Our dealers keep asking for a small air-powered gripper clamp for sheet metal. It takes a stamped panel by its edge, on a transfer press or at the end of a robot arm, carries it and lets it go. The press shops they sell to do their own repairs, so seals and battered parts must change on a bench with ordinary tools. Count on 1,500 a year, and I'd like it to cost us no more than about $150 to build.

Panels are 0.6 to 2 mm steel and oily, so assume friction of 0.1. Each clamp carries a 2 kg share of the panel at up to 10 m/s² in any direction, and it must not drop it if the air fails. I want at least 15 mm of open mouth, a grip at least 15 mm in from the panel's edge, and closing within 0.15 s. Panels get rammed into these things, so it has to take knocks, and the fitter should be able to shift the depth stop by 5 mm. Keep it inside 150 x 50 x 50 mm and under 500 g, because it rides on the arm. Air is filtered, 6 bar. It should work from 2 to 7 bar, with the full load at 6. Expect -20 to 80 °C and rail vibration of 0.04 g²/Hz.

It bolts to brackets our customers already have: flat face, four M5 screws on 31 x 24.5 mm. Air fittings are G1/8 to ISO 228, both on one side. They also own M8 screw-in tips, so each jaw should take one. We're a small precision machining shop. Our grinders do only flats and full rounds, and I won't pay for blanking dies at this volume.

---

## What the panel asks of the grip

The worst pull is 2 kg x (9.8 + 10) m/s² = 39.6 N. Two hooks press on opposite faces, so at a friction of 0.1 each needs 39.6 / (2 x 0.1) = 198 N. The grip must also survive loss of air, on every sheet from 0.6 to 2 mm.

The 15 mm grip depth, 5 mm of stop adjustment and the metal round a pivot put the hooks at least 30 mm ahead of it. I take 38 mm, so each jaw needs 198 N x 0.038 m = 7.5 N m.

## Force from a cylinder that fits between four screws

The mounting screws leave a 34.5 mm circle between their threads. The cylinder's rear closure must pass through it.

| Option | Result at 6 bar |
|---|---|
| Plain 45° wedge, 25 mm bore | at most about 65 N per hook; needs a bore over 40 mm, and lets go without air |
| Toggle links, 15 mm long on a 20 mm arm | dead centre on a 0.6 mm sheet is 12.7° off on a 2 mm sheet, too steep for friction to hold |
| Locking cam, 20 mm bore | about 175 N: too little |
| Locking cam, 32 mm bore | a 34 mm closure seat leaves 0.25 mm to the screw threads |
| **Locking cam, 25 mm bore** | **about 275 N or more, and holds without air if the drive's friction is at least 0.074** |

The 25 mm piston pushes with 491 mm² x 0.6 MPa = 295 N. Opening, the 8 mm rod leaves 264 N.

## A lock that holds on thick and thin sheet

The piston rod carries a cross pin with two rollers, one in a cam slot in each jaw. A ramp at 64° swings the jaws quickly; a shallow lock then squeezes. Each jaw turns 14° until the bare hooks meet at 12.2 mm of the 14 mm stroke. The remaining 1.8 mm takes up play, spring and wear.

The rollers push opposite ways, so the pin tries to twist about the rod. Flat-sided sliders on its ends take that couple into slots in the body. Roller and slider friction together resist backing out while tan(lock angle) stays below 1.2 x friction, or 0.12. I set 4.7° when shut (tan 0.082).

One straight flat would drop to 3.4° at the start of the lock, because the jaw has turned about 1.3° less there. It would cover only 1.8 mm between the hooks. An arc would cure that, but we grind only flats and rounds. So the lock is three flats, turned 0.8° and 0.6° from each other. They cover about 2.1 mm and stay between 4.2° and 5.1°.

On the thinnest sheet, with 15 N of seal drag, each roller presses with (295 - 15) / 2 / (0.082 + 0.12) = 693 N. At about 15.4 mm from the pivot, with play and spring taken up, that is 10.7 N m, against 7.5 needed.

## Steel where it rolls, aluminium where it weighs

At 693 N a 9 mm roller on 6 mm of flank sees 0.418 x √(693 x 210,000 / (6 x 4.5)) = 970 MPa. At 7 bar and a friction of 0.07 the force is about 1,090 N and the pressure about 1,200 MPa. Both surfaces must be hard and ground.

The body weighs about 190 g in aluminium. In steel it would be 550 g, over the limit by itself.

Both jaws are one casting, one turned over, on a common 8 mm pin. That needs one wax die instead of two. Milled from solid, each 63 g jaw would start as more than 320 g of steel, so casting serves the cost aim.

| Piece | Material | Process and what it asks |
|---|---|---|
| Body | 6061-T6 | sawn, bored in one chucking, milled, hard anodised |
| Jaw (2) | 16MnCr5 | investment cast with rounded edges; milled, case hardened; eye, lock and hook ground |
| Impact plate (2) | C45 | laser cut, joggled, window end trimmed, hardened; bends of 1.5 x thickness |
| Pivot pin, cam pin, rollers (2) | 100Cr6 | turned, hardened, ground; plain cylinders |
| Sliders (2) | 16MnCr5 | turned, flats milled, case hardened, ground |
| Jaw driver | 16MnCr5 | milled; eye hardened, thread left soft |
| Piston rod | stainless 420 | turned, hardened, ground |
| Piston, bore plug | 6061-T6 | turned |

## Pins that nothing has to clip

The pivot pin carries up to 1,090 N from the roller + 640 N from the hook = 1,730 N from each jaw, in opposite directions. Each yoke wall takes about 680 N, and the pin bends at 680 x 8.5 / 50 mm³ = 116 MPa. The cam pin bends at 580 x 6.5 / 21 mm³ = about 180 MPa.

Both pins are 33.8 mm long and float between two plates 34 mm apart. No clips or grooves are needed.

## Taking the knocks

The same plates are the depth stop. Their front edges stand 1.8 mm ahead of the body's nose, so the panel meets hardened steel first. Slots give 6 mm of adjustment. The front frame steps up 4.2 mm; a tongue cut from its window stays flat and covers the pivot pin throughout the adjustment. Laser cutting avoids a blanking die, though the step and the window's end still need a small press tool.

## Air, seals and hoses

Both G1/8 ports are on one side. The rear one sits 9.6 mm off the centreline, because the wall beside the bore is 10 mm and the port hole is 10.2 mm deep. Its air runs through 2.5 mm drillings, closed by pressed 3 mm balls, to just ahead of the plug. At 140 mm/s the piston takes 69 cm³/s, or 14 m/s in the drilling. The front port feeds the rod side.

Bought parts are two nitrile O-rings, a polyurethane rod seal, two spiral retaining rings, the balls, screws and a label. There are no cables. The machine's 5/2 valve should be piped so that a stop leaves the jaws closed.

## Assembly and seal changes

1. Press in the balls, push the rod seal into the floor of the bore and wind in its ring.
2. Fit the lower plate, which supports the loose pins and lower slider.
3. Add the lower slider, jaws, pivot pin and lower roller.
4. Bond piston to rod on the bench, cure, leak test and add the piston ring. Insert them from the rear.
5. Bring in the driver from the side, then the cam pin, upper roller, slider and plate.
6. Tighten the M4 piston screw with thread lock, then fit O-ring, plug and retaining ring.

Before any repair, the hand vent of the check valve asked for below must let out the closing air, or the plug can shoot out as its ring is removed. For new seals, the ring unwinds, an M3 screw draws the plug, and the piston screw frees the piston and rod. A closed groove would need an insertion tool for the rod seal, so its groove opens into the bore: a small screwdriver unwinds the second ring, a hook draws the seal, and a blunt rod pushes in the new one. That leaves 8.8 mm of guide for the 8 mm rod. Grease goes in through the yoke's open sides.

## Check against the brief

| Target | Verdict |
|---|---|
| 2 kg at 10 m/s², 6 bar | Met by calculation: about 275 N per hook against 198; pull test to follow |
| 0.6 to 2 mm sheet | Met: the lock covers about 2.1 mm, and play and spring only carry the rollers further onto it; the thinnest sheet stops them at 28 - 15.4 = 12.6 of the 14 mm stroke |
| Holds without air | Missed: the lock alone needs a friction of at least 0.089 / 1.2 = 0.074 in the drive, and it may be 0.07, which is to be tested; the check valve asked for below is still to be chosen |
| 15 mm mouth | Met: about 18 mm at the narrowest; play in the cam slots takes less than 1 mm of it |
| Grip 15 mm in | Met: over 20 mm with the stop fully forward |
| Close in 0.15 s | To be tested; 12.2 mm at 140 mm/s is 0.09 s |
| Stop shifts 5 mm | Met: 6 mm |
| Takes knocks | To be tested |
| 150 x 50 x 50 mm | Met without hose fittings: about 134 x 45 x 45.4, jaws shut; the check valve, like them, will stand out past the 50 mm, so the room beside the port must be checked |
| Under 500 g | Met without the check valve: about 460 g, which leaves 40 g for it; to be checked when it is chosen |
| 2 to 7 bar | Missed on paper: opening after closing at 6 bar can need 4.7 bar, so the lock angle or the opening pressure has to be settled before release; closing at 2 bar, with about 80 N per hook, is to be tested |
| -20 to 80 °C, vibration | To be tested; nitrile seals, locking patches and thread lock chosen for it, as the check valve must be |
| Bracket, G1/8, M8 tips | Met: four M5 on 31 x 24.5 mm in the flat rear face, both G1/8 ports on one side, an M8 thread in each jaw |
| Bench repair | Met: screws, two rings that a small screwdriver unwinds, one puller thread, and a rod seal that is pushed in from the open bore; the piston screw needs fresh thread lock each time |
| $150 | Not costed; the shared jaw casting and laser-cut plates serve it, but pieces, assembly and check valve must be priced at 1,500 a year before release |

The lock's weak side is its dependence on friction. Too slippery a grease could let it creep. If friction rises from 0.07 to 0.15 while shut, freeing it takes up to 2 x 889 x (0.18 - 0.073) = 190 N. The rod side has about 249 N at 6 bar, but a clamp shut at 6 bar may not open at 2: with seal drag it can need (190 + 15) / 441 mm² = 0.465 MPa, or about 4.7 bar. Either the lock must be made steeper, which costs grip and needs more friction to hold without air, or the buyer must be asked to allow a higher opening pressure; that is still open. Sheet over about 2.1 mm may be gripped on the knee of the cam, not locked, and lies outside the rating.

Since a panel could then fall, a pilot-operated check valve with a hand vent must go into the rear port before release, to trap the closing air when the supply fails. Its opening at 2 bar has to be tested; the size and weight above are without it, and its price comes out of the $150. Which valve it is has still to be worked out: it must weigh no more than 40 g, stand -20 to 80 °C and clear the fitting in the front port, 23 mm away, and the buyer must agree how far it may stand out. The model doesn't have it yet.

design.py (build123d, millimetres) builds the pieces and their assembly, and ends with product, the parts list, where each made piece names the folder of its shop programs. Its other words: bodies: what moves as one, the first standing still; joins: how the copies of a body hold; joints: a tree, each at 0 in the pose drawn; holds_by: the pair that keeps a setting, or hand, or load; flexible: thin and springy; stops: copies that meet at the end of a range; loops: pins that close a linkage; followers: pushed along until they touch; order: each copy with the way it comes from, and how far; show: about six seconds of the product at work; stands: false if it is held, hung or bolted down; mounted: what a wall, door or bench holds; pushed: stays until it is moved on; part_of: the larger machine; yearly: how many are made in a year; spec: the ratings, loads, sizes and flows of such a product; drives: what moves each axis; tools: tool points with their payload; tolerances: datums, sizes and fits that matter, by piece.

FILE: design.py
"""Miniature pneumatic workholding clamp: a double-acting cylinder closes two cam-locked jaws on a sheet's edge.
X runs from the rear face to the hooks, the jaws open along Y, and the pivot pin lies along Z."""

from math import atan2, cos, degrees, hypot, pi, radians, sin, sqrt, tan

from build123d import *


# Body, from the middle of its rear face
BODY_L, BODY_W, BODY_H = 101, 45, 34
NECK_D, NECK_L, NECK_CHAMFER = 48.4, 18.3, 0.8
LOBE_H, LOBE_L, LOBE_GAP, LOBE_R = 40.6, 16.3, 16, 6
YOKE_X, YOKE_GAP, YOKE_R = 50.8, 22, 3
WALL_W, WAIST_X, WAIST_R = 39.6, 53.8, 10
TAPER_X, TAPER_ANGLE, TAPER_R, NOSE_R = 84.2, 30, 3, 6
PIVOT_X, PIVOT_D = 92.5, 8
GUIDE_W, GUIDE_R, GUIDE_END_PLAY = 12, 3.2, 0.7  # slider slots in the walls; their corners stay clear of the sliders' flats
LEAD_IN = 0.3

# Threads
M3, M3_PITCH, M4, M4_PITCH, M5, M5_PITCH, M8, M8_PITCH = 3, 0.5, 4, 0.7, 5, 0.8, 8, 1.25
M3_MOUTH, M5_MOUTH, M8_MOUTH = 3.4, 5.6, 9.4
MOUNT_Y, MOUNT_Z = 31, 24.5
MOUNT_THREAD, MOUNT_DRILL = 12, 14.5  # to the tap's tip; 10 of it is full thread
SCREW_X, SCREW_PITCH, SCREW_ROWS = 55.5, 14, 27.2
SPARE_X = 47  # two spare blind holes, on top only
SPARE_THREAD, SPARE_DRILL = 9, 11  # to the tap's tip; 7 of it is full thread

# Air ports, G1/8 to ISO 228, and the drillings that they feed
PORT_D, PORT_PITCH, PORT_CORE, PORT_MOUTH = 9.73, 0.907, 8.8, 10.7
REAR_PORT, FRONT_PORT = (26.2, 9.6), (43.1, -6.3)  # X and Z
PORT_THREAD, PORT_LEAD, PORT_DEPTH = 7.4, 1.4, 10.2  # full thread to ISO 16030, the lead of a bottoming tap, and the core hole
PASSAGE_Y, PASSAGE_Z, CROSS_X = -10.3, 13.7, 11.6
PASSAGE_D, FEED_Z, RETURN_D, RETURN_Y = 2.5, 12.6, 3.5, -8
BALL_D, BALL_SEAT_D, BALL_MOUTH, BALL_SINK = 3, 2.95, 3.9, 1.7
BALL_SEAT_L, CROSS_L = 3.2, 15.5
PASSAGE_L, RETURN_END = REAR_PORT[0] + 1.5, FRONT_PORT[0] + 1.5
REAR_FEED_L, FRONT_FEED_L = BODY_W / 2 + PASSAGE_Y, BODY_W / 2 + RETURN_Y

# Cylinder
MOUTH_D, MOUTH_CHAMFER = 27, 0.5
BORE_D, ROD_D, STROKE = 25, 8, 14
ROD_LEAD, SEAL_LEAD_ANGLE = 0.8, 20
RELIEF_D, RELIEF_L = 25.8, 3  # keeps the piston seal off the cross drilling as it goes in
RING_X, RING_GROOVE_D, RING_GROOVE_W = 5.2, 28.4, 1.3  # groove to DIN 472 for a 27 mm bore
RING_T, RING_WALL, RING_LAP = 1.15, 2.2, 30
PLUG_T, PLUG_PLAY, PLUG_BOSS_D, PLUG_BOSS_L, PLUG_LEAD = 3.7, 0.1, 16, 2.8, 0.6
PULLER_THREAD, PULLER_DRILL = 3.6, 4.6  # blind M3 by which the plug is drawn for a seal change
PLUG_SEAL, PLUG_GROOVE_D, PLUG_GROOVE_W, PLUG_GROOVE_LAND = (26.5, 1.5), 29.3, 2, 0.9
PISTON_T, PISTON_PLAY, PISTON_HUB_D, PISTON_HUB_L = 8, 0.2, 16, 0.5  # the hub meets the floor of the bore outside the rod seal's groove
PISTON_SEAL, PISTON_GROOVE_D, PISTON_GROOVE_W = (20, 2.5), 20.8, 3.3
CUP_D, CUP_L, CUP_LIP, CUP_GROOVE_W = 14, 4, 0.25, 4.5  # open to the bore, so that the rod seal is pushed in
CUP_RING_LAND, CUP_RING_GROOVE_D, CUP_RING_GROOVE_W = 0.9, 14.6, 1.1  # groove to DIN 472 for a 14 mm bore
CUP_RING_T, CUP_RING_WALL = 1, 1.4
ROD_PLAY, ROD_HOLE_D = 0.06, 4.3
SPIGOT_D, SPIGOT_L, SPIGOT_PLAY, SOCKET_L = 6, 1.8, 0.04, 2  # the rod in the driver
PISTON_SPIGOT_L, ROD_SOCKET_L = 5, 5.2  # the piston in the rod, bonded airtight
PISTON_SCREW_L, PISTON_SCREW_HEAD, PISTON_SCREW_SINK = 45, 8.96, 1.5
PISTON_SCREW_KEY, PISTON_SCREW_SOCKET = 2.5, 1.8
PLUG_X = RING_X + RING_GROOVE_W
PLUG_GROOVE_X = PLUG_X + PLUG_GROOVE_LAND
STEP_X = PLUG_X + PLUG_T
BORE_X = STEP_X + RELIEF_L + (RELIEF_D - BORE_D) / 2 / tan(radians(SEAL_LEAD_ANGLE))
PISTON_X = STEP_X + PLUG_BOSS_L
ROD_X = PISTON_X + PISTON_T + PISTON_HUB_L
FLOOR_X = ROD_X + STROKE
CUP_RING_X = FLOOR_X + CUP_RING_LAND
CUP_X = CUP_RING_X + CUP_RING_GROOVE_W

# Cam drive
CAM_ARM, CAM_PIN_D, PIN_L, PIN_PLAY = 28, 6, 33.8, 0.03
SHEET_LEAST, SHEET_MOST = 0.6, 2  # the sheets that the lock is rated for
CAM_RAMP, CAM_LOCK, CAM_R, CAM_OVERRUN = 64, 4.7, 5.15, 0.7  # the ramp's angle to the stroke when open, the lock's when shut
LOCK_FLAT, LOCK_BREAKS = 2, (0.8, 0.6)  # the lock is three flats, so that it keeps its angle to the stroke: their length and turns, back from shut
TAKE_UP = 1.8  # the stroke that is left when the bare hooks meet; play, spring and wear use it
ROLLER_D, ROLLER_L, SLOT_W = 9, 7, 9.3
SLIDER_D, SLIDER_L, SLIDER_PLAY = 14, 5.7, 0.08
DRIVER_W, DRIVER_T, DRIVER_L = 11, 8, 12.7
END_PLAY = 0.1
CAM_X, SHUT = PIVOT_X - CAM_ARM, STROKE - TAKE_UP
DRIVER_X = CAM_X - DRIVER_L
ROD_L = DRIVER_X - ROD_X
GUIDE_X, GUIDE_L = CAM_X + STROKE / 2, STROKE + SLIDER_D + 2 * GUIDE_END_PLAY

# Jaw, from the pivot: its head lies on -Y and its root on +Z
JAW_SWING, JAW_OVERRUN = 14, 0.8
JAW_L, JAW_OUT, JAW_IN, HEAD_L, HEAD_W, HEAD_R = 38.1, 22, 14, 22.6, 14.6, 6
HOOK_T, HOOK_R = 2.2, 1.5
HOOK_Y = JAW_L * tan(radians(JAW_SWING))  # the land points at the pivot, so that it lies flat on the sheet
ROOT_Z, ROOT_TOP, BACK_R, TAIL_R = 4.5, 9.1, 65, 8.5
STEP_AT, STEP_ANGLE, STEP_R = 14.7, 55, 1.2
THROAT_X, THROAT_Y, THROAT_ANGLE, THROAT_R = 14.5, 9.7, 36, 1
WEB_X, WEB_Z, WEB_R, WEB_BLEND = 8, 1, 2.5, 2
EYE_R, BOSS_D, HUB_D, JAW_ROOT_R = 8, 13, 13, 0.5
RIB_W, RIB_TOP = 7, 10.5  # widens the cam's closing flank
TAIL_ANGLE, CHEEK, CHEEK_R = 37, 11, 15  # the strap follows the cam slot
PAD_X, PAD_L, PAD_W, PAD_H, PAD_R = 18.5, 15.5, 3.3, 0.6, 0.8  # what is left of the casting's gate
JAW_EDGE, HOOK_EDGE, JAW_SKIM = 0.8, 0.9, 0.45  # cast edge radii; stock on the back and the hook
BOSS_Z, HUB_Z = 0.05, YOKE_GAP / 2 - END_PLAY
TIP_X, LOCK_ANGLE = JAW_L - HEAD_L / 2, CAM_LOCK - JAW_SWING
FLAT_ANGLES = LOCK_ANGLE + sum(LOCK_BREAKS), LOCK_ANGLE + LOCK_BREAKS[0], LOCK_ANGLE

# Impact plate, from the middle of the rear screw pair on its underside
PLATE_T, PLATE_W, PLATE_REAR, PLATE_FRONT = 1.5, 37.5, 11.7, 47.3
PLATE_REAR_R, PLATE_FRONT_R = 5, 3
PLATE_SLOT_W, PLATE_TRAVEL = 5.5, 6
JOGGLE_X, JOGGLE_H, JOGGLE_ANGLE = 22.8, 4.2, 55
JOGGLE_R = 1.5 * PLATE_T  # the tightest bend that C45 takes
SLIT_X, TONGUE_W, TONGUE_END, WINDOW_W, WINDOW_END = 21.2, 13, 41.1, 15.6, 42.5

# Bought parts
SCREW_L, SCREW_HEAD_D, SCREW_HEAD_H, SCREW_KEY, SCREW_SOCKET, SCREW_EDGE = 8, 8.5, 3.5, 4, 2.3, 0.6
LABEL_AT, LABEL_L, LABEL_W, LABEL_T, LABEL_R = (31.5, 3.5), 13, 26, 0.1, 1

AXIS_Z = BODY_H / 2 + JOGGLE_H + PLATE_T
BAR, BAR_MOST = 6, 7  # air pressure: rated, highest

MOUNT_HOLES = [(y * MOUNT_Y / 2, z * MOUNT_Z / 2) for y, z in ((1, 1), (-1, 1), (-1, -1), (1, -1))]
WALL_HOLES = [(SCREW_X + k * SCREW_PITCH, side * SCREW_ROWS / 2) for side in (-1, 1) for k in range(3)]
SPARE_HOLES = [(SPARE_X, side * SCREW_ROWS / 2) for side in (-1, 1)]
PLATE_SCREWS = [(k * SCREW_PITCH, side * SCREW_ROWS / 2) for side in (-1, 1) for k in range(2)]
UP = (Align.CENTER, Align.CENTER, Align.MIN)


def polar(length, angle, start=(0, 0)):
    return start[0] + length * cos(radians(angle)), start[1] + length * sin(radians(angle))


def near(shapes, *points):
    """The vertex or face that lies nearest to each point."""
    return [shapes.sort_by_distance(point)[0] for point in points]


def rims(piece, *places):
    """The round edges of a turned piece, each by its radius and height."""
    circles = piece.edges().filter_by(GeomType.CIRCLE)
    return [min(circles, key=lambda edge: hypot(edge.radius - r, edge.arc_center.Z - z)) for r, z in places]


def turned(points, plane=Plane.XZ):
    """The half section of a round piece."""
    with BuildSketch(plane) as section:
        with BuildLine():
            Polyline(*points, close=True)
        make_face()
    return section.sketch


def drilled(d, depth, mouth=0, wide=0, wide_depth=0, point=118):
    """A blind hole along -Z: a 90 degree mouth, a wider length for a thread or seat, and the drill's point."""
    top = wide or d
    points = [(0, 0), (max(mouth, top) / 2, 0)]
    if mouth:
        points.append((top / 2, -(mouth - top) / 2))
    if wide:
        points += [(wide / 2, -wide_depth), (d / 2, -wide_depth)]
    with BuildPart() as hole:
        revolve(turned([*points, (d / 2, -depth), (0, -depth - d / 2 / tan(radians(point / 2)))]), Axis.Z)
    return hole.part


def body_outline():
    """The body in plan, from the shoulder to the nose."""
    waist = (BODY_W - WALL_W) / 2
    waist_end = WAIST_X + sqrt(WAIST_R**2 - (WAIST_R - waist) ** 2)
    nose_y = WALL_W / 2 - (BODY_L - TAPER_X) * tan(radians(TAPER_ANGLE))
    with BuildSketch() as plan:
        with BuildLine():
            Polyline((BODY_L, 0), (NECK_L, 0), (NECK_L, BODY_W / 2), (WAIST_X, BODY_W / 2))
            RadiusArc((WAIST_X, BODY_W / 2), (waist_end, WALL_W / 2), -WAIST_R)
            Polyline((waist_end, WALL_W / 2), (TAPER_X, WALL_W / 2), (BODY_L, nose_y), (BODY_L, 0))
        make_face()
        fillet(near(plan.vertices(), (TAPER_X, WALL_W / 2)), TAPER_R)
        fillet(near(plan.vertices(), (BODY_L, nose_y)), NOSE_R)
        mirror(about=Plane.XZ)
    return plan.sketch


def make_body():
    mouth, bore, rod, cup = MOUTH_D / 2, BORE_D / 2, ROD_D / 2, CUP_D / 2
    with BuildPart() as body:
        # turned neck, trimmed by the side faces and the flats of its lobes
        revolve(turned([(0, 0), (0, NECK_D / 2 - NECK_CHAMFER), (NECK_CHAMFER, NECK_D / 2), (NECK_L, NECK_D / 2), (NECK_L, 0)], Plane.XY), Axis.X)
        Box(2 * NECK_L, BODY_W, LOBE_H, mode=Mode.INTERSECT)
        with BuildSketch(Plane.XY.offset(BODY_H / 2), Plane.XY.offset(-LOBE_H / 2)):
            Rectangle(2 * NECK_L, BODY_W)
            with Locations((0, LOBE_GAP / 2 + BODY_W / 2), (0, -LOBE_GAP / 2 - BODY_W / 2)):
                RectangleRounded(2 * LOBE_L, BODY_W, LOBE_R, mode=Mode.SUBTRACT)
        extrude(amount=(LOBE_H - BODY_H) / 2, mode=Mode.SUBTRACT)
        # block and yoke
        extrude(body_outline(), BODY_H / 2, both=True)
        with BuildSketch(Plane.XZ):
            with Locations((BODY_L, 0)):
                RectangleRounded(2 * (BODY_L - YOKE_X), YOKE_GAP, YOKE_R)
        extrude(amount=BODY_W, both=True, mode=Mode.SUBTRACT)
        # cylinder: ring groove, plug seat with its seal groove, bore, open rod seal groove with its own ring groove, and rod guide
        revolve(turned([
            (0, 0), (0, mouth + MOUTH_CHAMFER), (MOUTH_CHAMFER, mouth),
            (RING_X, mouth), (RING_X, RING_GROOVE_D / 2), (PLUG_X, RING_GROOVE_D / 2), (PLUG_X, mouth),
            (PLUG_GROOVE_X, mouth), (PLUG_GROOVE_X, PLUG_GROOVE_D / 2),
            (PLUG_GROOVE_X + PLUG_GROOVE_W, PLUG_GROOVE_D / 2), (PLUG_GROOVE_X + PLUG_GROOVE_W, mouth),
            (STEP_X, mouth), (STEP_X, RELIEF_D / 2), (STEP_X + RELIEF_L, RELIEF_D / 2), (BORE_X, bore),
            (FLOOR_X, bore), (FLOOR_X, cup + LEAD_IN), (FLOOR_X + LEAD_IN, cup),
            (CUP_RING_X, cup), (CUP_RING_X, CUP_RING_GROOVE_D / 2), (CUP_X, CUP_RING_GROOVE_D / 2), (CUP_X, cup),
            (CUP_X + CUP_GROOVE_W, cup), (CUP_X + CUP_GROOVE_W, rod),
            (YOKE_X, rod), (YOKE_X, 0)], Plane.XY), Axis.X, mode=Mode.SUBTRACT)
        # slider slots and pivot holes
        with BuildSketch():
            with Locations((GUIDE_X, 0)):
                RectangleRounded(GUIDE_L, GUIDE_W, GUIDE_R)
            with Locations((PIVOT_X, 0)):
                Circle(PIVOT_D / 2)
        extrude(amount=BODY_H, both=True, mode=Mode.SUBTRACT)
        for face in (Plane.XY.offset(BODY_H / 2), Plane((0, 0, -BODY_H / 2), (1, 0, 0), (0, 0, -1))):
            chamfer([edge for wire in near(body.faces().filter_by(Plane.XY), face.origin + (SPARE_X, 0, 0))[0].inner_wires() for edge in wire.edges()], LEAD_IN)
            # M5 holes for the impact plate
            with Locations(face), Locations(*WALL_HOLES):
                CounterSinkHole(M5 / 2, M5_MOUTH / 2, BODY_H / 2, 90)
        with Locations(*[(x, y, BODY_H / 2) for x, y in SPARE_HOLES]):
            add(drilled(M5 - M5_PITCH, SPARE_DRILL, M5_MOUTH, M5, SPARE_THREAD, 140), mode=Mode.SUBTRACT)
        # rear face: M5 mounting holes
        with Locations(*[Location((0, y, z), (0, -90, 0)) for y, z in MOUNT_HOLES]):
            add(drilled(M5 - M5_PITCH, MOUNT_DRILL, M5_MOUTH, M5, MOUNT_THREAD, 140), mode=Mode.SUBTRACT)
        # G1/8 ports
        with Locations(*[Location((x, -BODY_W / 2, z), (90, 0, 0)) for x, z in (REAR_PORT, FRONT_PORT)]):
            add(drilled(PORT_CORE, PORT_DEPTH, PORT_MOUTH, PORT_D, PORT_THREAD + PORT_LEAD, 180), mode=Mode.SUBTRACT)
        # closing air: from the rear port back along the wall, and down into the bore ahead of the plug
        with Locations(Location((REAR_PORT[0], -BODY_W / 2, FEED_Z), (90, 0, 0))):
            add(drilled(PASSAGE_D, REAR_FEED_L), mode=Mode.SUBTRACT)
        with Locations(Location((0, PASSAGE_Y, PASSAGE_Z), (0, -90, 0))):
            add(drilled(PASSAGE_D, PASSAGE_L, BALL_MOUTH, BALL_SEAT_D, BALL_SEAT_L), mode=Mode.SUBTRACT)
        with Locations((CROSS_X, PASSAGE_Y, LOBE_H / 2)):
            add(drilled(PASSAGE_D, CROSS_L, BALL_MOUTH, BALL_SEAT_D, BALL_SEAT_L), mode=Mode.SUBTRACT)
        # opening air: from the front port through the floor of the bore
        with Locations(Location((FRONT_PORT[0], -BODY_W / 2, FRONT_PORT[1]), (90, 0, 0))):
            add(drilled(PASSAGE_D, FRONT_FEED_L), mode=Mode.SUBTRACT)
        with Locations(Location((FLOOR_X, RETURN_Y, FRONT_PORT[1]), (0, -90, 0))):
            add(drilled(RETURN_D, RETURN_END - FLOOR_X), mode=Mode.SUBTRACT)
    return body.part


def cam_track():
    """Start, knee, breaks and end of the roller's path in the jaw: a steep ramp that swings it, then the shallow flats of the lock."""
    start, roller = (-CAM_ARM, 0), polar(CAM_ARM - SHUT, 180 - JAW_SWING)
    shut = polar((SLOT_W - ROLLER_D) / 2, LOCK_ANGLE + 90, roller)  # the roller bears on the closing flank
    second = polar(-LOCK_FLAT, LOCK_ANGLE, shut)
    first, entry = polar(-LOCK_FLAT, FLAT_ANGLES[1], second), FLAT_ANGLES[0]
    ramp = ((first[1] - start[1]) * cos(radians(entry)) - (first[0] - start[0]) * sin(radians(entry))) / sin(radians(CAM_RAMP - entry))
    return polar(-CAM_OVERRUN, CAM_RAMP, start), polar(ramp, CAM_RAMP, start), first, second, polar(TAKE_UP + CAM_OVERRUN, LOCK_ANGLE, shut)


def lock_flats(inward):
    """The two ends of each flat of the lock, from the knee on, so far from the track toward the closing flank."""
    _, knee, *ends = cam_track()
    start = polar(CAM_R * tan(radians(CAM_RAMP - FLAT_ANGLES[0]) / 2), FLAT_ANGLES[0], knee)
    return [[polar(inward, angle - 90, point) for point in flat] for angle, *flat in zip(FLAT_ANGLES, [start, *ends], ends)]


def cam_slot(width):
    start, _, *lock = cam_track()
    lock_start = lock_flats(0)[0][0]
    ramp_end = polar(CAM_R, CAM_RAMP + 90, lock_flats(CAM_R)[0][0])
    with BuildSketch() as slot:
        with BuildLine():
            Line(start, ramp_end)
            RadiusArc(ramp_end, lock_start, CAM_R)
            Polyline(lock_start, *lock)
            offset(amount=width / 2)
        make_face()
    return slot.sketch


def jaw_outline():
    """The jaw in plan, as cast."""
    out, tail = JAW_OUT + JAW_SKIM, (-CAM_ARM, 0)
    land = [(x, JAW_SKIM - x * HOOK_Y / JAW_L) for x in (JAW_L - HOOK_T, JAW_L)]
    back = (-CAM_ARM + sqrt((BACK_R - TAIL_R) ** 2 - (BACK_R - out) ** 2), BACK_R - out)  # centre of the long back arc
    tail_start = polar(TAIL_R, degrees(atan2(-back[1], tail[0] - back[0])), tail)
    tail_end = polar(TAIL_R, 90 + TAIL_ANGLE, tail)
    knee = polar(CHEEK, TAIL_ANGLE, tail_end)
    eye_start = polar(EYE_R, degrees(atan2(knee[1], knee[0])) - degrees(atan2(sqrt(hypot(*knee) ** 2 - EYE_R**2), EYE_R)))
    notch = polar((THROAT_X - EYE_R) / cos(radians(THROAT_ANGLE)), 180 - THROAT_ANGLE, (THROAT_X, -THROAT_Y))
    with BuildSketch() as plan:
        with BuildLine():
            Polyline((EYE_R, 0), notch, (THROAT_X, -THROAT_Y), (THROAT_X, -JAW_IN), (JAW_L - HOOK_T, -JAW_IN),
                     *land, (JAW_L, -out), (back[0], -out))
            RadiusArc((back[0], -out), tail_start, BACK_R)
            RadiusArc(tail_start, tail_end, TAIL_R)
            Polyline(tail_end, knee, eye_start)
            RadiusArc(eye_start, (EYE_R, 0), EYE_R)
        make_face()
        fillet(near(plan.vertices(), knee), CHEEK_R)
        fillet(near(plan.vertices(), (JAW_L, -out)), HEAD_R)
        fillet(near(plan.vertices(), notch, (JAW_L - HOOK_T, -JAW_IN)), HOOK_R)
        fillet(near(plan.vertices(), (THROAT_X, -THROAT_Y), (THROAT_X, -JAW_IN)), THROAT_R)
        fillet(near(plan.vertices(), *land), HOOK_EDGE)
    return plan.sketch


def gate_outline():
    with BuildSketch() as gate:
        with Locations((PAD_X + PAD_L / 2, -JAW_IN - PAD_W / 2)):
            Rectangle(PAD_L, PAD_W)
        fillet(gate.vertices().group_by(Axis.Y)[0], PAD_R)
    return gate.sketch


def jaw_casting(stock=0):
    """The jaw before it is machined; stock is left on its two thrust faces."""
    far, head_x, out = 2 * JAW_L, JAW_L - HEAD_L, JAW_OUT + JAW_SKIM
    step_end = STEP_AT + (ROOT_TOP - HEAD_W / 2) / tan(radians(STEP_ANGLE))
    outline = jaw_outline()
    with BuildSketch() as head_room:
        with Locations((head_x + far / 2, far / 2 - out)):
            RectangleRounded(far, far, HEAD_R)
    with BuildPart() as head:
        with BuildSketch(Plane.XY.offset(-HEAD_W / 2)) as plan:
            add(outline)
            add(head_room.sketch, mode=Mode.INTERSECT)
            with Locations((head_x, THROAT_R - JAW_IN)):
                Rectangle(HEAD_L, 2 * THROAT_R, mode=Mode.SUBTRACT)
            fillet(near(plan.vertices(), (head_x, -JAW_IN)), THROAT_R)
        extrude(amount=HEAD_W / 2 + ROOT_Z + 2 * JAW_EDGE)
        fillet(head.edges().group_by(Axis.Z)[0], JAW_EDGE)
    with BuildSketch() as web_room:
        heel = (WEB_X, 2 * WEB_R - out)
        leaves = degrees(atan2(heel[1], heel[0]) - atan2(sqrt(hypot(*heel) ** 2 - EYE_R**2), EYE_R))
        with BuildLine():
            Polyline(polar(EYE_R, leaves), heel, (WEB_X, -out), (JAW_L, -out), (JAW_L, EYE_R), (0, EYE_R))
            ThreePointArc((0, EYE_R), (-EYE_R, 0), polar(EYE_R, leaves))
        make_face()
        fillet(near(web_room.vertices(), (WEB_X, -out), heel), WEB_R)
    with BuildSketch() as land:  # the root's underside, inside its rounded edge
        add(outline)
        offset(amount=-JAW_EDGE)
    with BuildPart() as cove:  # between the root and the web
        extrude(web_room.sketch, ROOT_Z)
        with Locations((0, 0, ROOT_Z)):
            Box(4 * far, 4 * far, JAW_EDGE, align=UP)
        fillet([e for e in cove.edges() if abs(e.center().Z - ROOT_Z) < 0.01 and e.length < far], JAW_EDGE)
        extrude(Plane.XY.offset(ROOT_Z) * land.sketch, 2 * JAW_EDGE, both=True, mode=Mode.INTERSECT)
    with BuildPart() as web:  # ties the head to the pivot
        with BuildSketch(Plane.XY.offset(WEB_Z)):
            add(web_room.sketch)
            add(outline, mode=Mode.INTERSECT)
        extrude(amount=ROOT_Z - WEB_Z + 2 * JAW_EDGE)
        fillet(web.edges().group_by(Axis.Z)[0], JAW_EDGE)
    with BuildPart() as blend:  # between the web and the rounded heel of the head
        extrude(head_room.sketch, HEAD_W / 2, both=True)
        with Locations((0, 0, WEB_Z)):
            Box(4 * far, 4 * far, WEB_BLEND, align=UP)
        fillet([e for e in blend.edges() if abs(e.center().Z - WEB_Z) < 0.01 and e.length < far], WEB_BLEND)
        with Locations((head_x, -(JAW_OUT + JAW_IN + JAW_SKIM) / 2, 0)):
            Box(2 * HEAD_R - JAW_EDGE, JAW_OUT - JAW_IN - JAW_SKIM / 2, 2 * WEB_BLEND, mode=Mode.INTERSECT)
    with BuildPart() as rib:  # from the knee of the cam to the hub
        with BuildSketch(Plane.XY.offset(ROOT_TOP)):
            SlotArc(Edge.make_line(lock_flats(CAM_R)[0][0], (0, 0)), RIB_W)
        extrude(amount=RIB_TOP - ROOT_TOP)
    with BuildPart() as jaw:
        # the root, which stands higher than the head
        with BuildSketch(Plane.XY.offset(ROOT_Z)):
            add(outline)
        extrude(amount=ROOT_TOP - ROOT_Z)
        with BuildSketch(Plane.XZ) as step:
            Polygon((0, far), (0, ROOT_TOP), (STEP_AT, ROOT_TOP), (step_end, HEAD_W / 2), (far, HEAD_W / 2), (far, far), align=None)
            fillet(near(step.vertices(), (STEP_AT, ROOT_TOP), (step_end, HEAD_W / 2)), STEP_R)
        extrude(amount=far, both=True, mode=Mode.SUBTRACT)
        sides = jaw.faces().filter_by(lambda face: abs(face.normal_at().Z) < 0.01)
        fillet([e for e in jaw.edges() if sum(e in face.edges() for face in sides) == 1], JAW_EDGE)
        add([web.part, head.part, blend.part, cove.part, rib.part])
        # thrust faces: the boss rubs on the other jaw, the hub on the yoke wall
        with Locations((0, 0, BOSS_Z - stock)):
            Cylinder(BOSS_D / 2, ROOT_Z, align=UP)
            Cylinder(HUB_D / 2, HUB_Z - BOSS_Z + 2 * stock, align=UP)
        chamfer(rims(jaw, (HUB_D / 2, HUB_Z + stock), (BOSS_D / 2, BOSS_Z - stock)), LEAD_IN + stock)
        foot = near(jaw.faces().filter_by(Plane.XY), (0, -JAW_IN, ROOT_TOP))[0].inner_wires()[0]
        fillet([*foot.edges(), *rims(jaw, (BOSS_D / 2, WEB_Z))], JAW_ROOT_R)
        extrude(gate_outline(), HEAD_W / 2 + PAD_H)
    return jaw.part


def make_jaw():
    with BuildPart() as jaw:
        add(jaw_casting())
        # flat back, and the land of the hook
        split(bisect_by=Plane.XZ.offset(JAW_OUT), keep=Keep.BOTTOM)
        with Locations(Location((JAW_L, -HOOK_Y, 0), (0, 0, -JAW_SWING))):
            Box(2 * HEAD_R, HOOK_T, 2 * HEAD_W, align=(Align.CENTER, Align.MIN, Align.CENTER), mode=Mode.SUBTRACT)
        # pivot hole and cam slot
        with Locations((0, 0, HUB_Z), Location((0, 0, BOSS_Z), (180, 0, 0))):
            CounterSinkHole(PIVOT_D / 2, PIVOT_D / 2 + LEAD_IN, HUB_Z, 90)
        extrude(cam_slot(SLOT_W), HUB_Z, both=True, mode=Mode.SUBTRACT)
        # M8 for a screw-in tip
        with Locations(Location((TIP_X, -JAW_OUT, 0), (90, 0, 0))):
            CounterSinkHole(M8 / 2, M8_MOUTH / 2, JAW_OUT - HOOK_Y, 90)
    return jaw.part


def joggle():
    """The length of the slope between the plate's two bends, and the run of the whole step along X."""
    angle, radii = radians(JOGGLE_ANGLE), 2 * JOGGLE_R + PLATE_T
    slope = (JOGGLE_H - radii * (1 - cos(angle))) / sin(angle)
    return slope, radii * sin(angle) + slope * cos(angle)


def tongue_outline(width, end):
    with BuildSketch() as tongue:
        with Locations((end - width / 2, 0)):
            Rectangle(end - width / 2 - SLIT_X, width, align=(Align.MAX, Align.CENTER))
            Circle(width / 2)
    return tongue.sketch


def plate_outline(longer=0, trim=0):
    """The plate in plan; its flat blank is longer at the front, and has stock to trim at the window's end."""
    with BuildSketch() as plan:
        with Locations((-PLATE_REAR, 0)):
            Rectangle(PLATE_REAR + PLATE_FRONT + longer, PLATE_W, align=(Align.MIN, Align.CENTER))
        fillet(plan.vertices().group_by(Axis.X)[0], PLATE_REAR_R)
        fillet(plan.vertices().group_by(Axis.X)[-1], PLATE_FRONT_R)
        add(tongue_outline(WINDOW_W, WINDOW_END - trim), mode=Mode.SUBTRACT)
        add(tongue_outline(TONGUE_W, TONGUE_END))
        with Locations(*[(x - PLATE_TRAVEL / 2, y) for x, y in PLATE_SCREWS]):
            SlotCenterToCenter(PLATE_TRAVEL, PLATE_SLOT_W, mode=Mode.SUBTRACT)
    return plan.sketch


def joggled(start, end, width):
    """The band that the plate is cut from: flat, a step up, and flat again."""
    top = (JOGGLE_X + joggle()[1], JOGGLE_H)
    low_centre, high_centre = (JOGGLE_X, JOGGLE_R + PLATE_T), (top[0], JOGGLE_H - JOGGLE_R)
    with BuildPart() as band:
        with BuildSketch(Plane.XZ):
            with BuildLine():
                for z in (0, PLATE_T):
                    low, high = JOGGLE_R + PLATE_T - z, JOGGLE_R + z
                    foot, knee = polar(low, JOGGLE_ANGLE - 90, low_centre), polar(high, JOGGLE_ANGLE + 90, high_centre)
                    Line((start, z), (JOGGLE_X, z))
                    RadiusArc((JOGGLE_X, z), foot, -low)
                    Line(foot, knee)
                    RadiusArc(knee, (top[0], JOGGLE_H + z), high)
                    Line((top[0], JOGGLE_H + z), (end, JOGGLE_H + z))
                Line((start, 0), (start, PLATE_T))
                Line((end, JOGGLE_H), (end, JOGGLE_H + PLATE_T))
            make_face()
        extrude(amount=width / 2, both=True)
    return band.part


def make_impact_plate():
    with BuildPart() as plate:
        add(joggled(-PLATE_REAR, PLATE_FRONT, PLATE_W))
        # the tongue stays flat on the wall and keeps the pivot pin in
        tongue = tongue_outline(TONGUE_W, TONGUE_END)
        extrude(tongue, JOGGLE_H + 2 * PLATE_T, mode=Mode.SUBTRACT)
        extrude(tongue, PLATE_T)
        extrude(plate_outline(), JOGGLE_H + 2 * PLATE_T, both=True, mode=Mode.INTERSECT)
    return plate.part


def make_piston():
    r, hole, seat = (BORE_D - PISTON_PLAY) / 2, ROD_HOLE_D / 2, PISTON_SCREW_HEAD / 2 + PISTON_SCREW_SINK
    land, hub, spigot = (PISTON_T - PISTON_GROOVE_W) / 2, PISTON_T + PISTON_HUB_L, (SPIGOT_D - SPIGOT_PLAY) / 2
    with BuildPart() as piston:
        revolve(turned([
            (hole, 0), (r, 0), (r, land), (PISTON_GROOVE_D / 2, land), (PISTON_GROOVE_D / 2, PISTON_T - land), (r, PISTON_T - land), (r, PISTON_T),
            (PISTON_HUB_D / 2, PISTON_T), (PISTON_HUB_D / 2, hub), (spigot, hub), (spigot, hub + PISTON_SPIGOT_L), (hole, hub + PISTON_SPIGOT_L)]), Axis.Z)
        chamfer(rims(piston, (r, 0), (r, PISTON_T), (spigot, hub + PISTON_SPIGOT_L)), LEAD_IN)
        chamfer(rims(piston, (hole, 0)), seat - hole)
    return piston.part


def make_piston_rod():
    r, hole, spigot = (ROD_D - ROD_PLAY) / 2, ROD_HOLE_D / 2, (SPIGOT_D - SPIGOT_PLAY) / 2
    with BuildPart() as rod:
        revolve(turned([
            (SPIGOT_D / 2, 0), (r, 0), (r, ROD_L - ROD_LEAD), (r - ROD_LEAD * tan(radians(SEAL_LEAD_ANGLE)), ROD_L), (spigot, ROD_L),
            (spigot, ROD_L + SPIGOT_L), (hole, ROD_L + SPIGOT_L), (hole, ROD_SOCKET_L), (SPIGOT_D / 2, ROD_SOCKET_L)]), Axis.Z)
        chamfer(rims(rod, (spigot, ROD_L + SPIGOT_L), (SPIGOT_D / 2, 0)), LEAD_IN)
    return rod.part


def make_jaw_driver():
    with BuildPart() as driver:
        with BuildSketch():
            Rectangle(DRIVER_L, DRIVER_W, align=(Align.MAX, Align.CENTER))
            Circle(DRIVER_W / 2)
        extrude(amount=DRIVER_T / 2, both=True)
        with Locations((0, 0, DRIVER_T / 2), Location((0, 0, -DRIVER_T / 2), (180, 0, 0))):
            CounterSinkHole(CAM_PIN_D / 2, CAM_PIN_D / 2 + LEAD_IN, DRIVER_T, 90)
        with Locations(Location((-DRIVER_L, 0, 0), (0, -90, 0))):
            Hole(SPIGOT_D / 2, SOCKET_L)
            Hole(M4 / 2, DRIVER_L)  # tapped right through into the eye
    return driver.part


def ground_pin(d):
    with BuildPart() as pin:
        Cylinder((d - PIN_PLAY) / 2, PIN_L)
        chamfer(pin.edges().filter_by(GeomType.CIRCLE), 2 * LEAD_IN)
    return pin.part


def make_pivot_pin():
    return ground_pin(PIVOT_D)


def make_cam_pin():
    return ground_pin(CAM_PIN_D)


def make_roller():
    with BuildPart() as roller:
        Cylinder(ROLLER_D / 2, ROLLER_L, align=UP)
        chamfer(roller.edges().filter_by(GeomType.CIRCLE), LEAD_IN)
        Hole(CAM_PIN_D / 2)
    return roller.part


def make_slider():
    with BuildPart() as slider:
        Cylinder(SLIDER_D / 2, SLIDER_L, align=UP)
        chamfer(slider.edges().filter_by(GeomType.CIRCLE), LEAD_IN)
        Box(2 * SLIDER_D, GUIDE_W - SLIDER_PLAY, 3 * SLIDER_L, mode=Mode.INTERSECT)
        Hole(CAM_PIN_D / 2)
    return slider.part


def make_bore_plug():
    r = (MOUTH_D - PLUG_PLAY) / 2
    with BuildPart() as plug:
        revolve(turned([
            (0, 0), (r, 0), (r, PLUG_T - PLUG_LEAD), (r - PLUG_LEAD * tan(radians(SEAL_LEAD_ANGLE)), PLUG_T),
            (PLUG_BOSS_D / 2, PLUG_T), (PLUG_BOSS_D / 2, PLUG_T + PLUG_BOSS_L), (0, PLUG_T + PLUG_BOSS_L)]), Axis.Z)
        chamfer(rims(plug, (r, 0), (PLUG_BOSS_D / 2, PLUG_T + PLUG_BOSS_L)), LEAD_IN)
        with Locations(Location((0, 0, 0), (180, 0, 0))):
            add(drilled(M3 - M3_PITCH, PULLER_DRILL, M3_MOUTH, M3, PULLER_THREAD), mode=Mode.SUBTRACT)
    return plug.part


def make_plate_screw():
    """DIN 6912 M5 x 8, low head; its full thread ends with the yoke wall, and only its chamfered point passes it."""
    with BuildPart() as screw:
        Cylinder(SCREW_HEAD_D / 2, SCREW_HEAD_H, align=UP)
        fillet(screw.edges().sort_by(Axis.Z)[-1], SCREW_EDGE)
        with Locations((0, 0, -SCREW_L)):
            Cylinder(M5 / 2, SCREW_L, align=UP)
        chamfer(screw.edges().sort_by(Axis.Z)[0], SCREW_EDGE)
        with BuildSketch(Plane.XY.offset(SCREW_HEAD_H)):
            RegularPolygon(SCREW_KEY / 2, 6, major_radius=False)
        extrude(amount=-SCREW_SOCKET, mode=Mode.SUBTRACT)
        with Locations((0, 0, SCREW_HEAD_H)):
            add(drilled(SCREW_KEY - LEAD_IN, SCREW_SOCKET, SCREW_KEY + SCREW_EDGE + LEAD_IN, point=140), mode=Mode.SUBTRACT)
    return screw.part


def make_piston_screw():
    """ISO 10642 M4 x 45."""
    with BuildPart() as screw:
        revolve(turned([(0, 0), (PISTON_SCREW_HEAD / 2, 0), (M4 / 2, (M4 - PISTON_SCREW_HEAD) / 2), (M4 / 2, -PISTON_SCREW_L), (0, -PISTON_SCREW_L)]), Axis.Z)
        chamfer(rims(screw, (M4 / 2, -PISTON_SCREW_L)), M4 / 10)
        with BuildSketch():
            RegularPolygon(PISTON_SCREW_KEY / 2, 6, major_radius=False)
        extrude(amount=-PISTON_SCREW_SOCKET, mode=Mode.SUBTRACT)
    return screw.part


def o_ring(bore, cord):
    with BuildPart() as ring:
        Torus((bore + cord) / 2, cord / 2)
    return ring.part


def make_piston_seal():
    return o_ring(*PISTON_SEAL)


def make_plug_seal():
    return o_ring(*PLUG_SEAL)


def make_rod_seal():
    """U-cup 8 x 14 x 4, its lips at z = 0 spread wider than the groove."""
    inner, outer, lip = ROD_D / 2, CUP_D / 2, (CUP_D - ROD_D) / 6
    with BuildPart() as seal:
        revolve(turned([
            (inner - CUP_LIP, 0), (inner - CUP_LIP + lip, 0), (inner + lip, CUP_L / 2), (outer - lip, CUP_L / 2), (outer + CUP_LIP - lip, 0),
            (outer + CUP_LIP, 0), (outer, CUP_L / 2), (outer, CUP_L), (inner, CUP_L), (inner, CUP_L / 2)]), Axis.Z)
    return seal.part


def spiral_ring(d, t, wall):
    """Two-turn spiral ring, as it lies in its groove."""
    with BuildPart() as ring:
        Cylinder(d / 2, t, align=UP)
        Hole(d / 2 - wall)
        # the ends of its two turns
        with Locations((d / 2, 0, t), Location(polar(d / 2, RING_LAP), RING_LAP)):
            Box(3 * wall, 2 * wall, t, mode=Mode.SUBTRACT)
    return ring.part


def make_retaining_ring():
    return spiral_ring(RING_GROOVE_D, RING_T, RING_WALL)


def make_seal_retaining_ring():
    return spiral_ring(CUP_RING_GROOVE_D, CUP_RING_T, CUP_RING_WALL)


def make_passage_ball():
    with BuildPart() as ball:
        Sphere(BALL_D / 2)
    return ball.part


def make_label():
    with BuildPart() as label:
        with BuildSketch():
            RectangleRounded(LABEL_L, LABEL_W, LABEL_R)
        extrude(amount=LABEL_T)
    return label.part


def at(x, y=0, z=0):
    """A point of the clamp, from the middle of the body's rear face."""
    return [x, y, AXIS_Z + z]


def along(x):
    """The place of a round piece on the cylinder's axis."""
    return Location(at(x), (0, 90, 0))


def both_sides(x, z=0):
    """A place above the middle plane, and the same turned over below it."""
    return [Location(at(x, 0, z)), Location(at(x, 0, -z), (180, 0, 0))]

ROLLER_Z = DRIVER_T / 2 + END_PLAY
SLIDER_Z = BODY_H / 2 - END_PLAY - SLIDER_L

if __name__ == "__main__":
    jaw, plate, screw, roller, slider, ball = make_jaw(), make_impact_plate(), make_plate_screw(), make_roller(), make_slider(), make_passage_ball()
    plate_places = both_sides(SCREW_X, BODY_H / 2)
    assembly = Compound(children=[
        Location(at(0)) * make_body(),  # Body-1
        *[place * jaw for place in both_sides(PIVOT_X)],  # Jaw
        *[place * plate for place in plate_places],  # Impact plate
        *[place * Location((x, y, PLATE_T)) * screw for place in plate_places for x, y in PLATE_SCREWS],  # Plate screw
        Location(at(PIVOT_X)) * make_pivot_pin(),  # Pivot pin-1
        Location(at(CAM_X)) * make_cam_pin(),  # Cam pin-1
        *[place * roller for place in both_sides(CAM_X, ROLLER_Z)],  # Roller
        *[place * slider for place in both_sides(CAM_X, SLIDER_Z)],  # Slider
        Location(at(CAM_X)) * make_jaw_driver(),  # Jaw driver-1
        along(ROD_X) * make_piston_rod(),  # Piston rod-1
        along(PISTON_X) * make_piston(),  # Piston-1
        Location(at(PISTON_X + PISTON_SCREW_SINK), (0, -90, 0)) * make_piston_screw(),  # Piston screw with thread lock-1
        along(PISTON_X + PISTON_T / 2) * make_piston_seal(),  # Piston seal-1
        along(CUP_X + CUP_GROOVE_W - CUP_L) * make_rod_seal(),  # Rod seal-1
        along(CUP_RING_X) * make_seal_retaining_ring(),  # Seal retaining ring-1
        along(PLUG_X) * make_bore_plug(),  # Bore plug-1
        along(PLUG_GROOVE_X + PLUG_GROOVE_W / 2) * make_plug_seal(),  # Plug seal-1
        along(RING_X) * make_retaining_ring(),  # Retaining ring-1
        Location(at(BALL_SINK, PASSAGE_Y, PASSAGE_Z)) * ball,  # Passage ball-1
        Location(at(CROSS_X, PASSAGE_Y, LOBE_H / 2 - BALL_SINK)) * ball,  # Passage ball-2
        Location(at(*LABEL_AT, BODY_H / 2)) * make_label(),  # Label-1
    ])

# Supply: compressed air, 6 bar (2 to 7), from a 5/2 valve on the machine; the rear port closes the jaws and the front port opens them.
# The clamp has no electric parts, so no cables.
# On every rated sheet the rollers stand past the knee, on the flats of the lock, with stroke in hand. Friction keeps the jaws shut there
# if the air fails only while the drive's is at least 0.074, and it may be 0.07. So the rear port needs a pilot-operated check valve with a
# hand vent, which is still to be chosen and isn't modelled. The rod side frees the jaws.
# Grease: lithium EP, NLGI 2, on both pins, rollers, sliders and thrust faces, and packed into the cam slots and the covered slider slots.
# It is renewed through the open sides of the yoke. Bore, rod and seals take pneumatic cylinder grease.
BORE_AREA = pi * BORE_D**2 / 4
GRIP, GRIP_MOST = 275, 640  # newtons at each hook in the lock, after friction: least at the rated pressure, most at the highest
LAND = polar(-HOOK_T / 2, -JAW_SWING, (JAW_L, -HOOK_Y))
HOOK = at(PIVOT_X + LAND[0], LAND[1])
ON_SHEET = SHUT - 1.5  # where the hooks touch the thinnest sheet
BLACK = "#4b5261 blackened steel"
product = {
    "name": "Miniature pneumatic sheet-metal gripper clamp",
    "yearly": 1500,
    "pieces": {
        "Body": {"folder": "body", "material": "aluminium 6061-T6", "finish": "#565b62 anodised aluminium",
                 "threads": [{"male": False, "d": PORT_D, "pitch": PORT_PITCH, "from": [x, -BODY_W / 2, z], "to": [x, PORT_THREAD - BODY_W / 2, z]}
                             for x, z in (REAR_PORT, FRONT_PORT)]},
        "Jaw": {"folder": "jaw", "material": "case-hardening steel 16MnCr5", "finish": BLACK,
                "threads": [{"male": False, "d": M8, "pitch": M8_PITCH, "from": [TIP_X, -JAW_OUT, 0], "to": [TIP_X, -JAW_IN, 0]}]},
        "Impact plate": {"folder": "impact_plate", "material": "steel C45", "finish": BLACK},
        "Pivot pin": {"folder": "pivot_pin", "material": "bearing steel 100Cr6", "finish": "steel"},
        "Cam pin": {"folder": "cam_pin", "material": "bearing steel 100Cr6", "finish": "steel"},
        "Roller": {"folder": "roller", "material": "bearing steel 100Cr6", "finish": "steel"},
        "Slider": {"folder": "slider", "material": "case-hardening steel 16MnCr5", "finish": BLACK},
        "Jaw driver": {"folder": "jaw_driver", "material": "case-hardening steel 16MnCr5", "finish": BLACK},
        "Piston rod": {"folder": "piston_rod", "material": "stainless steel 420", "finish": "stainless steel"},
        "Piston": {"folder": "piston", "material": "aluminium 6061-T6", "finish": "aluminium"},
        "Bore plug": {"folder": "bore_plug", "material": "aluminium 6061-T6", "finish": "aluminium"},
        "Plate screw": {"bought": "DIN 6912 M5x8 low-head socket cap screw with nylon locking patch", "material": "steel", "finish": BLACK, "grams": 2.4,  # 4 N m
                        "threads": [{"male": True, "d": M5, "pitch": M5_PITCH, "from": [0, 0, 0], "to": [0, 0, -SCREW_L]}]},
        "Piston screw with thread lock": {"bought": "ISO10642 M4x45", "finish": BLACK},  # 2 N m
        "Piston seal": {"bought": "ORING 20x2.5", "material": "rubber NBR"},
        "Plug seal": {"bought": "ORING 26.5x1.5", "material": "rubber NBR"},
        "Rod seal": {"bought": "U-cup pneumatic rod seal 8 x 14 x 4, polyurethane", "material": "TPU", "finish": "blue rubber", "grams": 0.4},
        "Seal retaining ring": {"bought": "spiral retaining ring for a 14 mm bore, DIN 472 groove", "material": "spring steel", "finish": "steel", "grams": 0.4, "flexible": True},
        "Retaining ring": {"bought": "spiral retaining ring for a 27 mm bore, DIN 472 groove", "material": "spring steel", "finish": "steel", "grams": 1.5, "flexible": True},
        "Passage ball": {"bought": "BALL 3"},
        "Label": {"bought": "self-adhesive polyester label 26 x 13", "material": "PET", "finish": "white plastic", "grams": 0.05},
    },
    "bodies": {
        "body": ["Body-1"],
        "piston": ["Piston-1", "Piston seal-1", "Piston rod-1", "Piston screw with thread lock-1", "Jaw driver-1", "Cam pin-1"],
        "upper roller": ["Roller-1"],
        "lower roller": ["Roller-2"],
        "upper slider": ["Slider-1"],
        "lower slider": ["Slider-2"],
        "near jaw": ["Jaw-1"],
        "far jaw": ["Jaw-2"],
        "upper plate": ["Impact plate-1"],
        "lower plate": ["Impact plate-2"],
    },
    # Anaerobic compound, with activator, shuts the hollow rod off from both chambers: retaining grade on the piston's spigot and shoulder,
    # and low-strength thread lock on the screw's cone and thread. The screw carries the load.
    "joins": [["Passage ball-1", "Body-1", "press"], ["Passage ball-2", "Body-1", "press"], ["Label-1", "Body-1", "glue"],
              ["Piston-1", "Piston rod-1", "glue"], ["Piston screw with thread lock-1", "Piston-1", "glue"]],
    "joints": [
        {"name": "stroke", "type": "slide", "on": "body", "moves": "piston", "at": at(ROD_X), "axis": [1, 0, 0], "range": [0, STROKE]},
        {"name": "near jaw", "type": "hinge", "on": "body", "moves": "near jaw", "at": at(PIVOT_X), "axis": [0, 0, 1], "range": [0, JAW_SWING + JAW_OVERRUN]},
        {"name": "far jaw", "type": "hinge", "on": "body", "moves": "far jaw", "at": at(PIVOT_X), "axis": [0, 0, -1], "range": [0, JAW_SWING + JAW_OVERRUN]},
        {"name": "upper roller", "type": "hinge", "on": "piston", "moves": "upper roller", "at": at(CAM_X, 0, ROLLER_Z), "axis": [0, 0, 1]},
        {"name": "lower roller", "type": "hinge", "on": "piston", "moves": "lower roller", "at": at(CAM_X, 0, -ROLLER_Z), "axis": [0, 0, 1]},
        {"name": "upper slider", "type": "slide", "on": "body", "moves": "upper slider", "at": at(CAM_X, 0, BODY_H / 2), "axis": [1, 0, 0], "range": [0, STROKE]},
        {"name": "lower slider", "type": "slide", "on": "body", "moves": "lower slider", "at": at(CAM_X, 0, -BODY_H / 2), "axis": [1, 0, 0], "range": [0, STROKE]},
        {"name": "upper plate", "type": "slide", "on": "body", "moves": "upper plate", "at": at(SCREW_X, 0, BODY_H / 2), "axis": [1, 0, 0], "range": [0, PLATE_TRAVEL],
         "holds_by": ["Plate screw-1", "Impact plate-1"]},
        {"name": "lower plate", "type": "slide", "on": "body", "moves": "lower plate", "at": at(SCREW_X, 0, -BODY_H / 2), "axis": [1, 0, 0], "range": [0, PLATE_TRAVEL],
         "holds_by": ["Plate screw-5", "Impact plate-2"]},
    ],
    "loops": [{"between": ["piston", "upper slider"], "at": at(CAM_X, 0, YOKE_GAP / 2), "axis": [0, 0, 1]},
              {"between": ["piston", "lower slider"], "at": at(CAM_X, 0, -YOKE_GAP / 2), "axis": [0, 0, 1]}],
    # The sheet, or the other hook, ends the closing stroke; the piston goes on into the take-up, and stalls short of the floor of the bore
    "stops": [{"joint": "stroke", "at": 0, "between": ["Piston-1", "Bore plug-1"]},
              {"joint": "stroke", "at": SHUT, "between": ["Jaw-1", "Jaw-2"]}],
    "followers": [{"joint": "near jaw", "between": ["Jaw-1", "Roller-1"], "pushed": True},
                  {"joint": "far jaw", "between": ["Jaw-2", "Roller-2"], "pushed": True}],
    # The closing force before friction; the rod side opens with a tenth less
    "drives": [{"joint": "stroke", "by": ["Body-1", "Piston-1"], "rated": round(BORE_AREA * BAR / 10), "peak": round(BORE_AREA * BAR_MOST / 10), "speed": 140}],
    "tools": [{"on": "Jaw-1", "at": HOOK, "payload_kg": 2}],
    "order": [
        {"put": ["Body-1"]},
        {"put": ["Passage ball-1"], "from": [-1, 0, 0], "travel": 10},
        {"put": ["Passage ball-2"], "from": [0, 0, 1], "travel": 10},
        # pushed in with a blunt rod, its lips toward the bore; the ring is then wound in behind it
        {"put": ["Rod seal-1"], "from": [-1, 0, 0], "travel": 50},
        {"put": ["Seal retaining ring-1"], "from": [-1, 0, 0], "travel": 50},
        # the lower plate comes first: both pins, the lower slider and its roller stand on it
        {"put": ["Impact plate-2"], "from": [0, 0, -1], "travel": 15},
        {"put": [f"Plate screw-{n}" for n in (5, 6, 7, 8)], "from": [0, 0, -1], "travel": 15},
        # each piece of the cam drive goes in greased
        {"put": ["Slider-2"], "from": [0, 0, 1], "travel": 40},
        {"put": ["Jaw-2"], "from": [1, 0, 0], "travel": 55},
        {"put": ["Jaw-1"], "from": [0, -1, 0], "travel": 45},
        {"put": ["Pivot pin-1"], "from": [0, 0, 1], "travel": 40},
        {"put": ["Roller-2"], "from": [0, 0, 1], "travel": 35},
        # piston and rod are bonded on the bench, cured and leak tested; they stay together when seals are changed
        {"group": "piston", "steps": [{"put": ["Piston-1"]}, {"put": ["Piston rod-1"], "from": [1, 0, 0], "travel": 10},
                                      {"put": ["Piston seal-1"], "from": [-1, 0, 0], "travel": 10}]},
        {"put": ["@piston"], "from": [-1, 0, 0], "travel": 60},
        {"put": ["Jaw driver-1"], "path": [[SOCKET_L + 1, 0, 0], [0, -BODY_W, 0]]},
        {"put": ["Cam pin-1"], "from": [0, 0, 1], "travel": 40},
        {"put": ["Roller-1"], "from": [0, 0, 1], "travel": 20},
        {"put": ["Slider-1"], "from": [0, 0, 1], "travel": 15},
        {"put": ["Impact plate-1"], "from": [0, 0, 1], "travel": 15},
        {"put": [f"Plate screw-{n}" for n in (1, 2, 3, 4)], "from": [0, 0, 1], "travel": 15},
        # wetted on thread and cone; the cam pin holds the driver square against the key
        {"put": ["Piston screw with thread lock-1"], "from": [-1, 0, 0], "travel": 65},
        {"put": ["Plug seal-1"], "from": [-1, 0, 0], "travel": 15},
        {"put": ["Bore plug-1"], "from": [-1, 0, 0], "travel": 20},
        {"put": ["Retaining ring-1"], "from": [-1, 0, 0], "travel": 10},
        # once the thread lock has cured and both ports have passed a pressure-decay test at the highest pressure
        {"put": ["Label-1"], "from": [0, 0, 1], "travel": 10},
    ],
    "show": [{"move": {"stroke": ON_SHEET}, "seconds": 1.5}, {"move": {"stroke": ON_SHEET}, "seconds": 1}, {"move": {"stroke": 0}, "seconds": 1.5},
             {"move": {"stroke": ON_SHEET}, "seconds": 0.7}, {"move": {"stroke": ON_SHEET}, "seconds": 0.6}, {"move": {"stroke": 0}, "seconds": 0.7}],
    # Lock and land are held to the eye, since an error at the lock shows about five times between the hooks
    "tolerances": {"Jaw": {"general": "ISO 2768-mK", "datums": [[PIVOT_D / 2 + 1, 0, HUB_Z], [PIVOT_D / 2, 0, ROOT_Z]],
                           "features": [*[{"at": [*polar(LOCK_FLAT / 2, angle, start), (ROOT_Z + RIB_TOP) / 2], "place": 0.015, "ra": 0.4}
                                          for angle, (start, _) in zip(FLAT_ANGLES, lock_flats(SLOT_W / 2))],
                                        {"at": [*LAND, 0], "place": 0.03}]}},
    "stands": False, "mounted": ["Body-1"], "part_of": "press transfer tooling",
    "spec": {"celsius": [-20, 80], "g2_per_hz": 0.04,
             "sheet_mm": [SHEET_LEAST, SHEET_MOST],
             "grams": 460, "size": [PIVOT_X + JAW_L, BODY_W, 2 * AXIS_Z], "mates": [["Body-1", "G1/8"], ["Body-1", "M5"], ["Jaw-1", "M8"]],
             "flows": [{"of": "air", "bar": BAR, "in": at(REAR_PORT[0], 2 - BODY_W / 2, REAR_PORT[1]), "out": at(CROSS_X, 0, (PLUG_BOSS_D + BORE_D) / 4), "bore": 2},
                       {"of": "air", "bar": BAR, "in": at(FRONT_PORT[0], 2 - BODY_W / 2, FRONT_PORT[1]), "out": at(FLOOR_X - STROKE / 2, 0, BORE_D / 3), "bore": 2}],
             "work": [{"drive": "stroke", "by": "fluid", "out": "near jaw", "travel": JAW_SWING, "newtons": GRIP * JAW_L, "rated": round(BORE_AREA * BAR / 10)}],
             "loads": [{"in": "Body-1", "bar": BAR_MOST}, {"on": "Jaw-1", "newtons": GRIP_MOST, "way": [0, -1, 0], "at": HOOK}]},
}
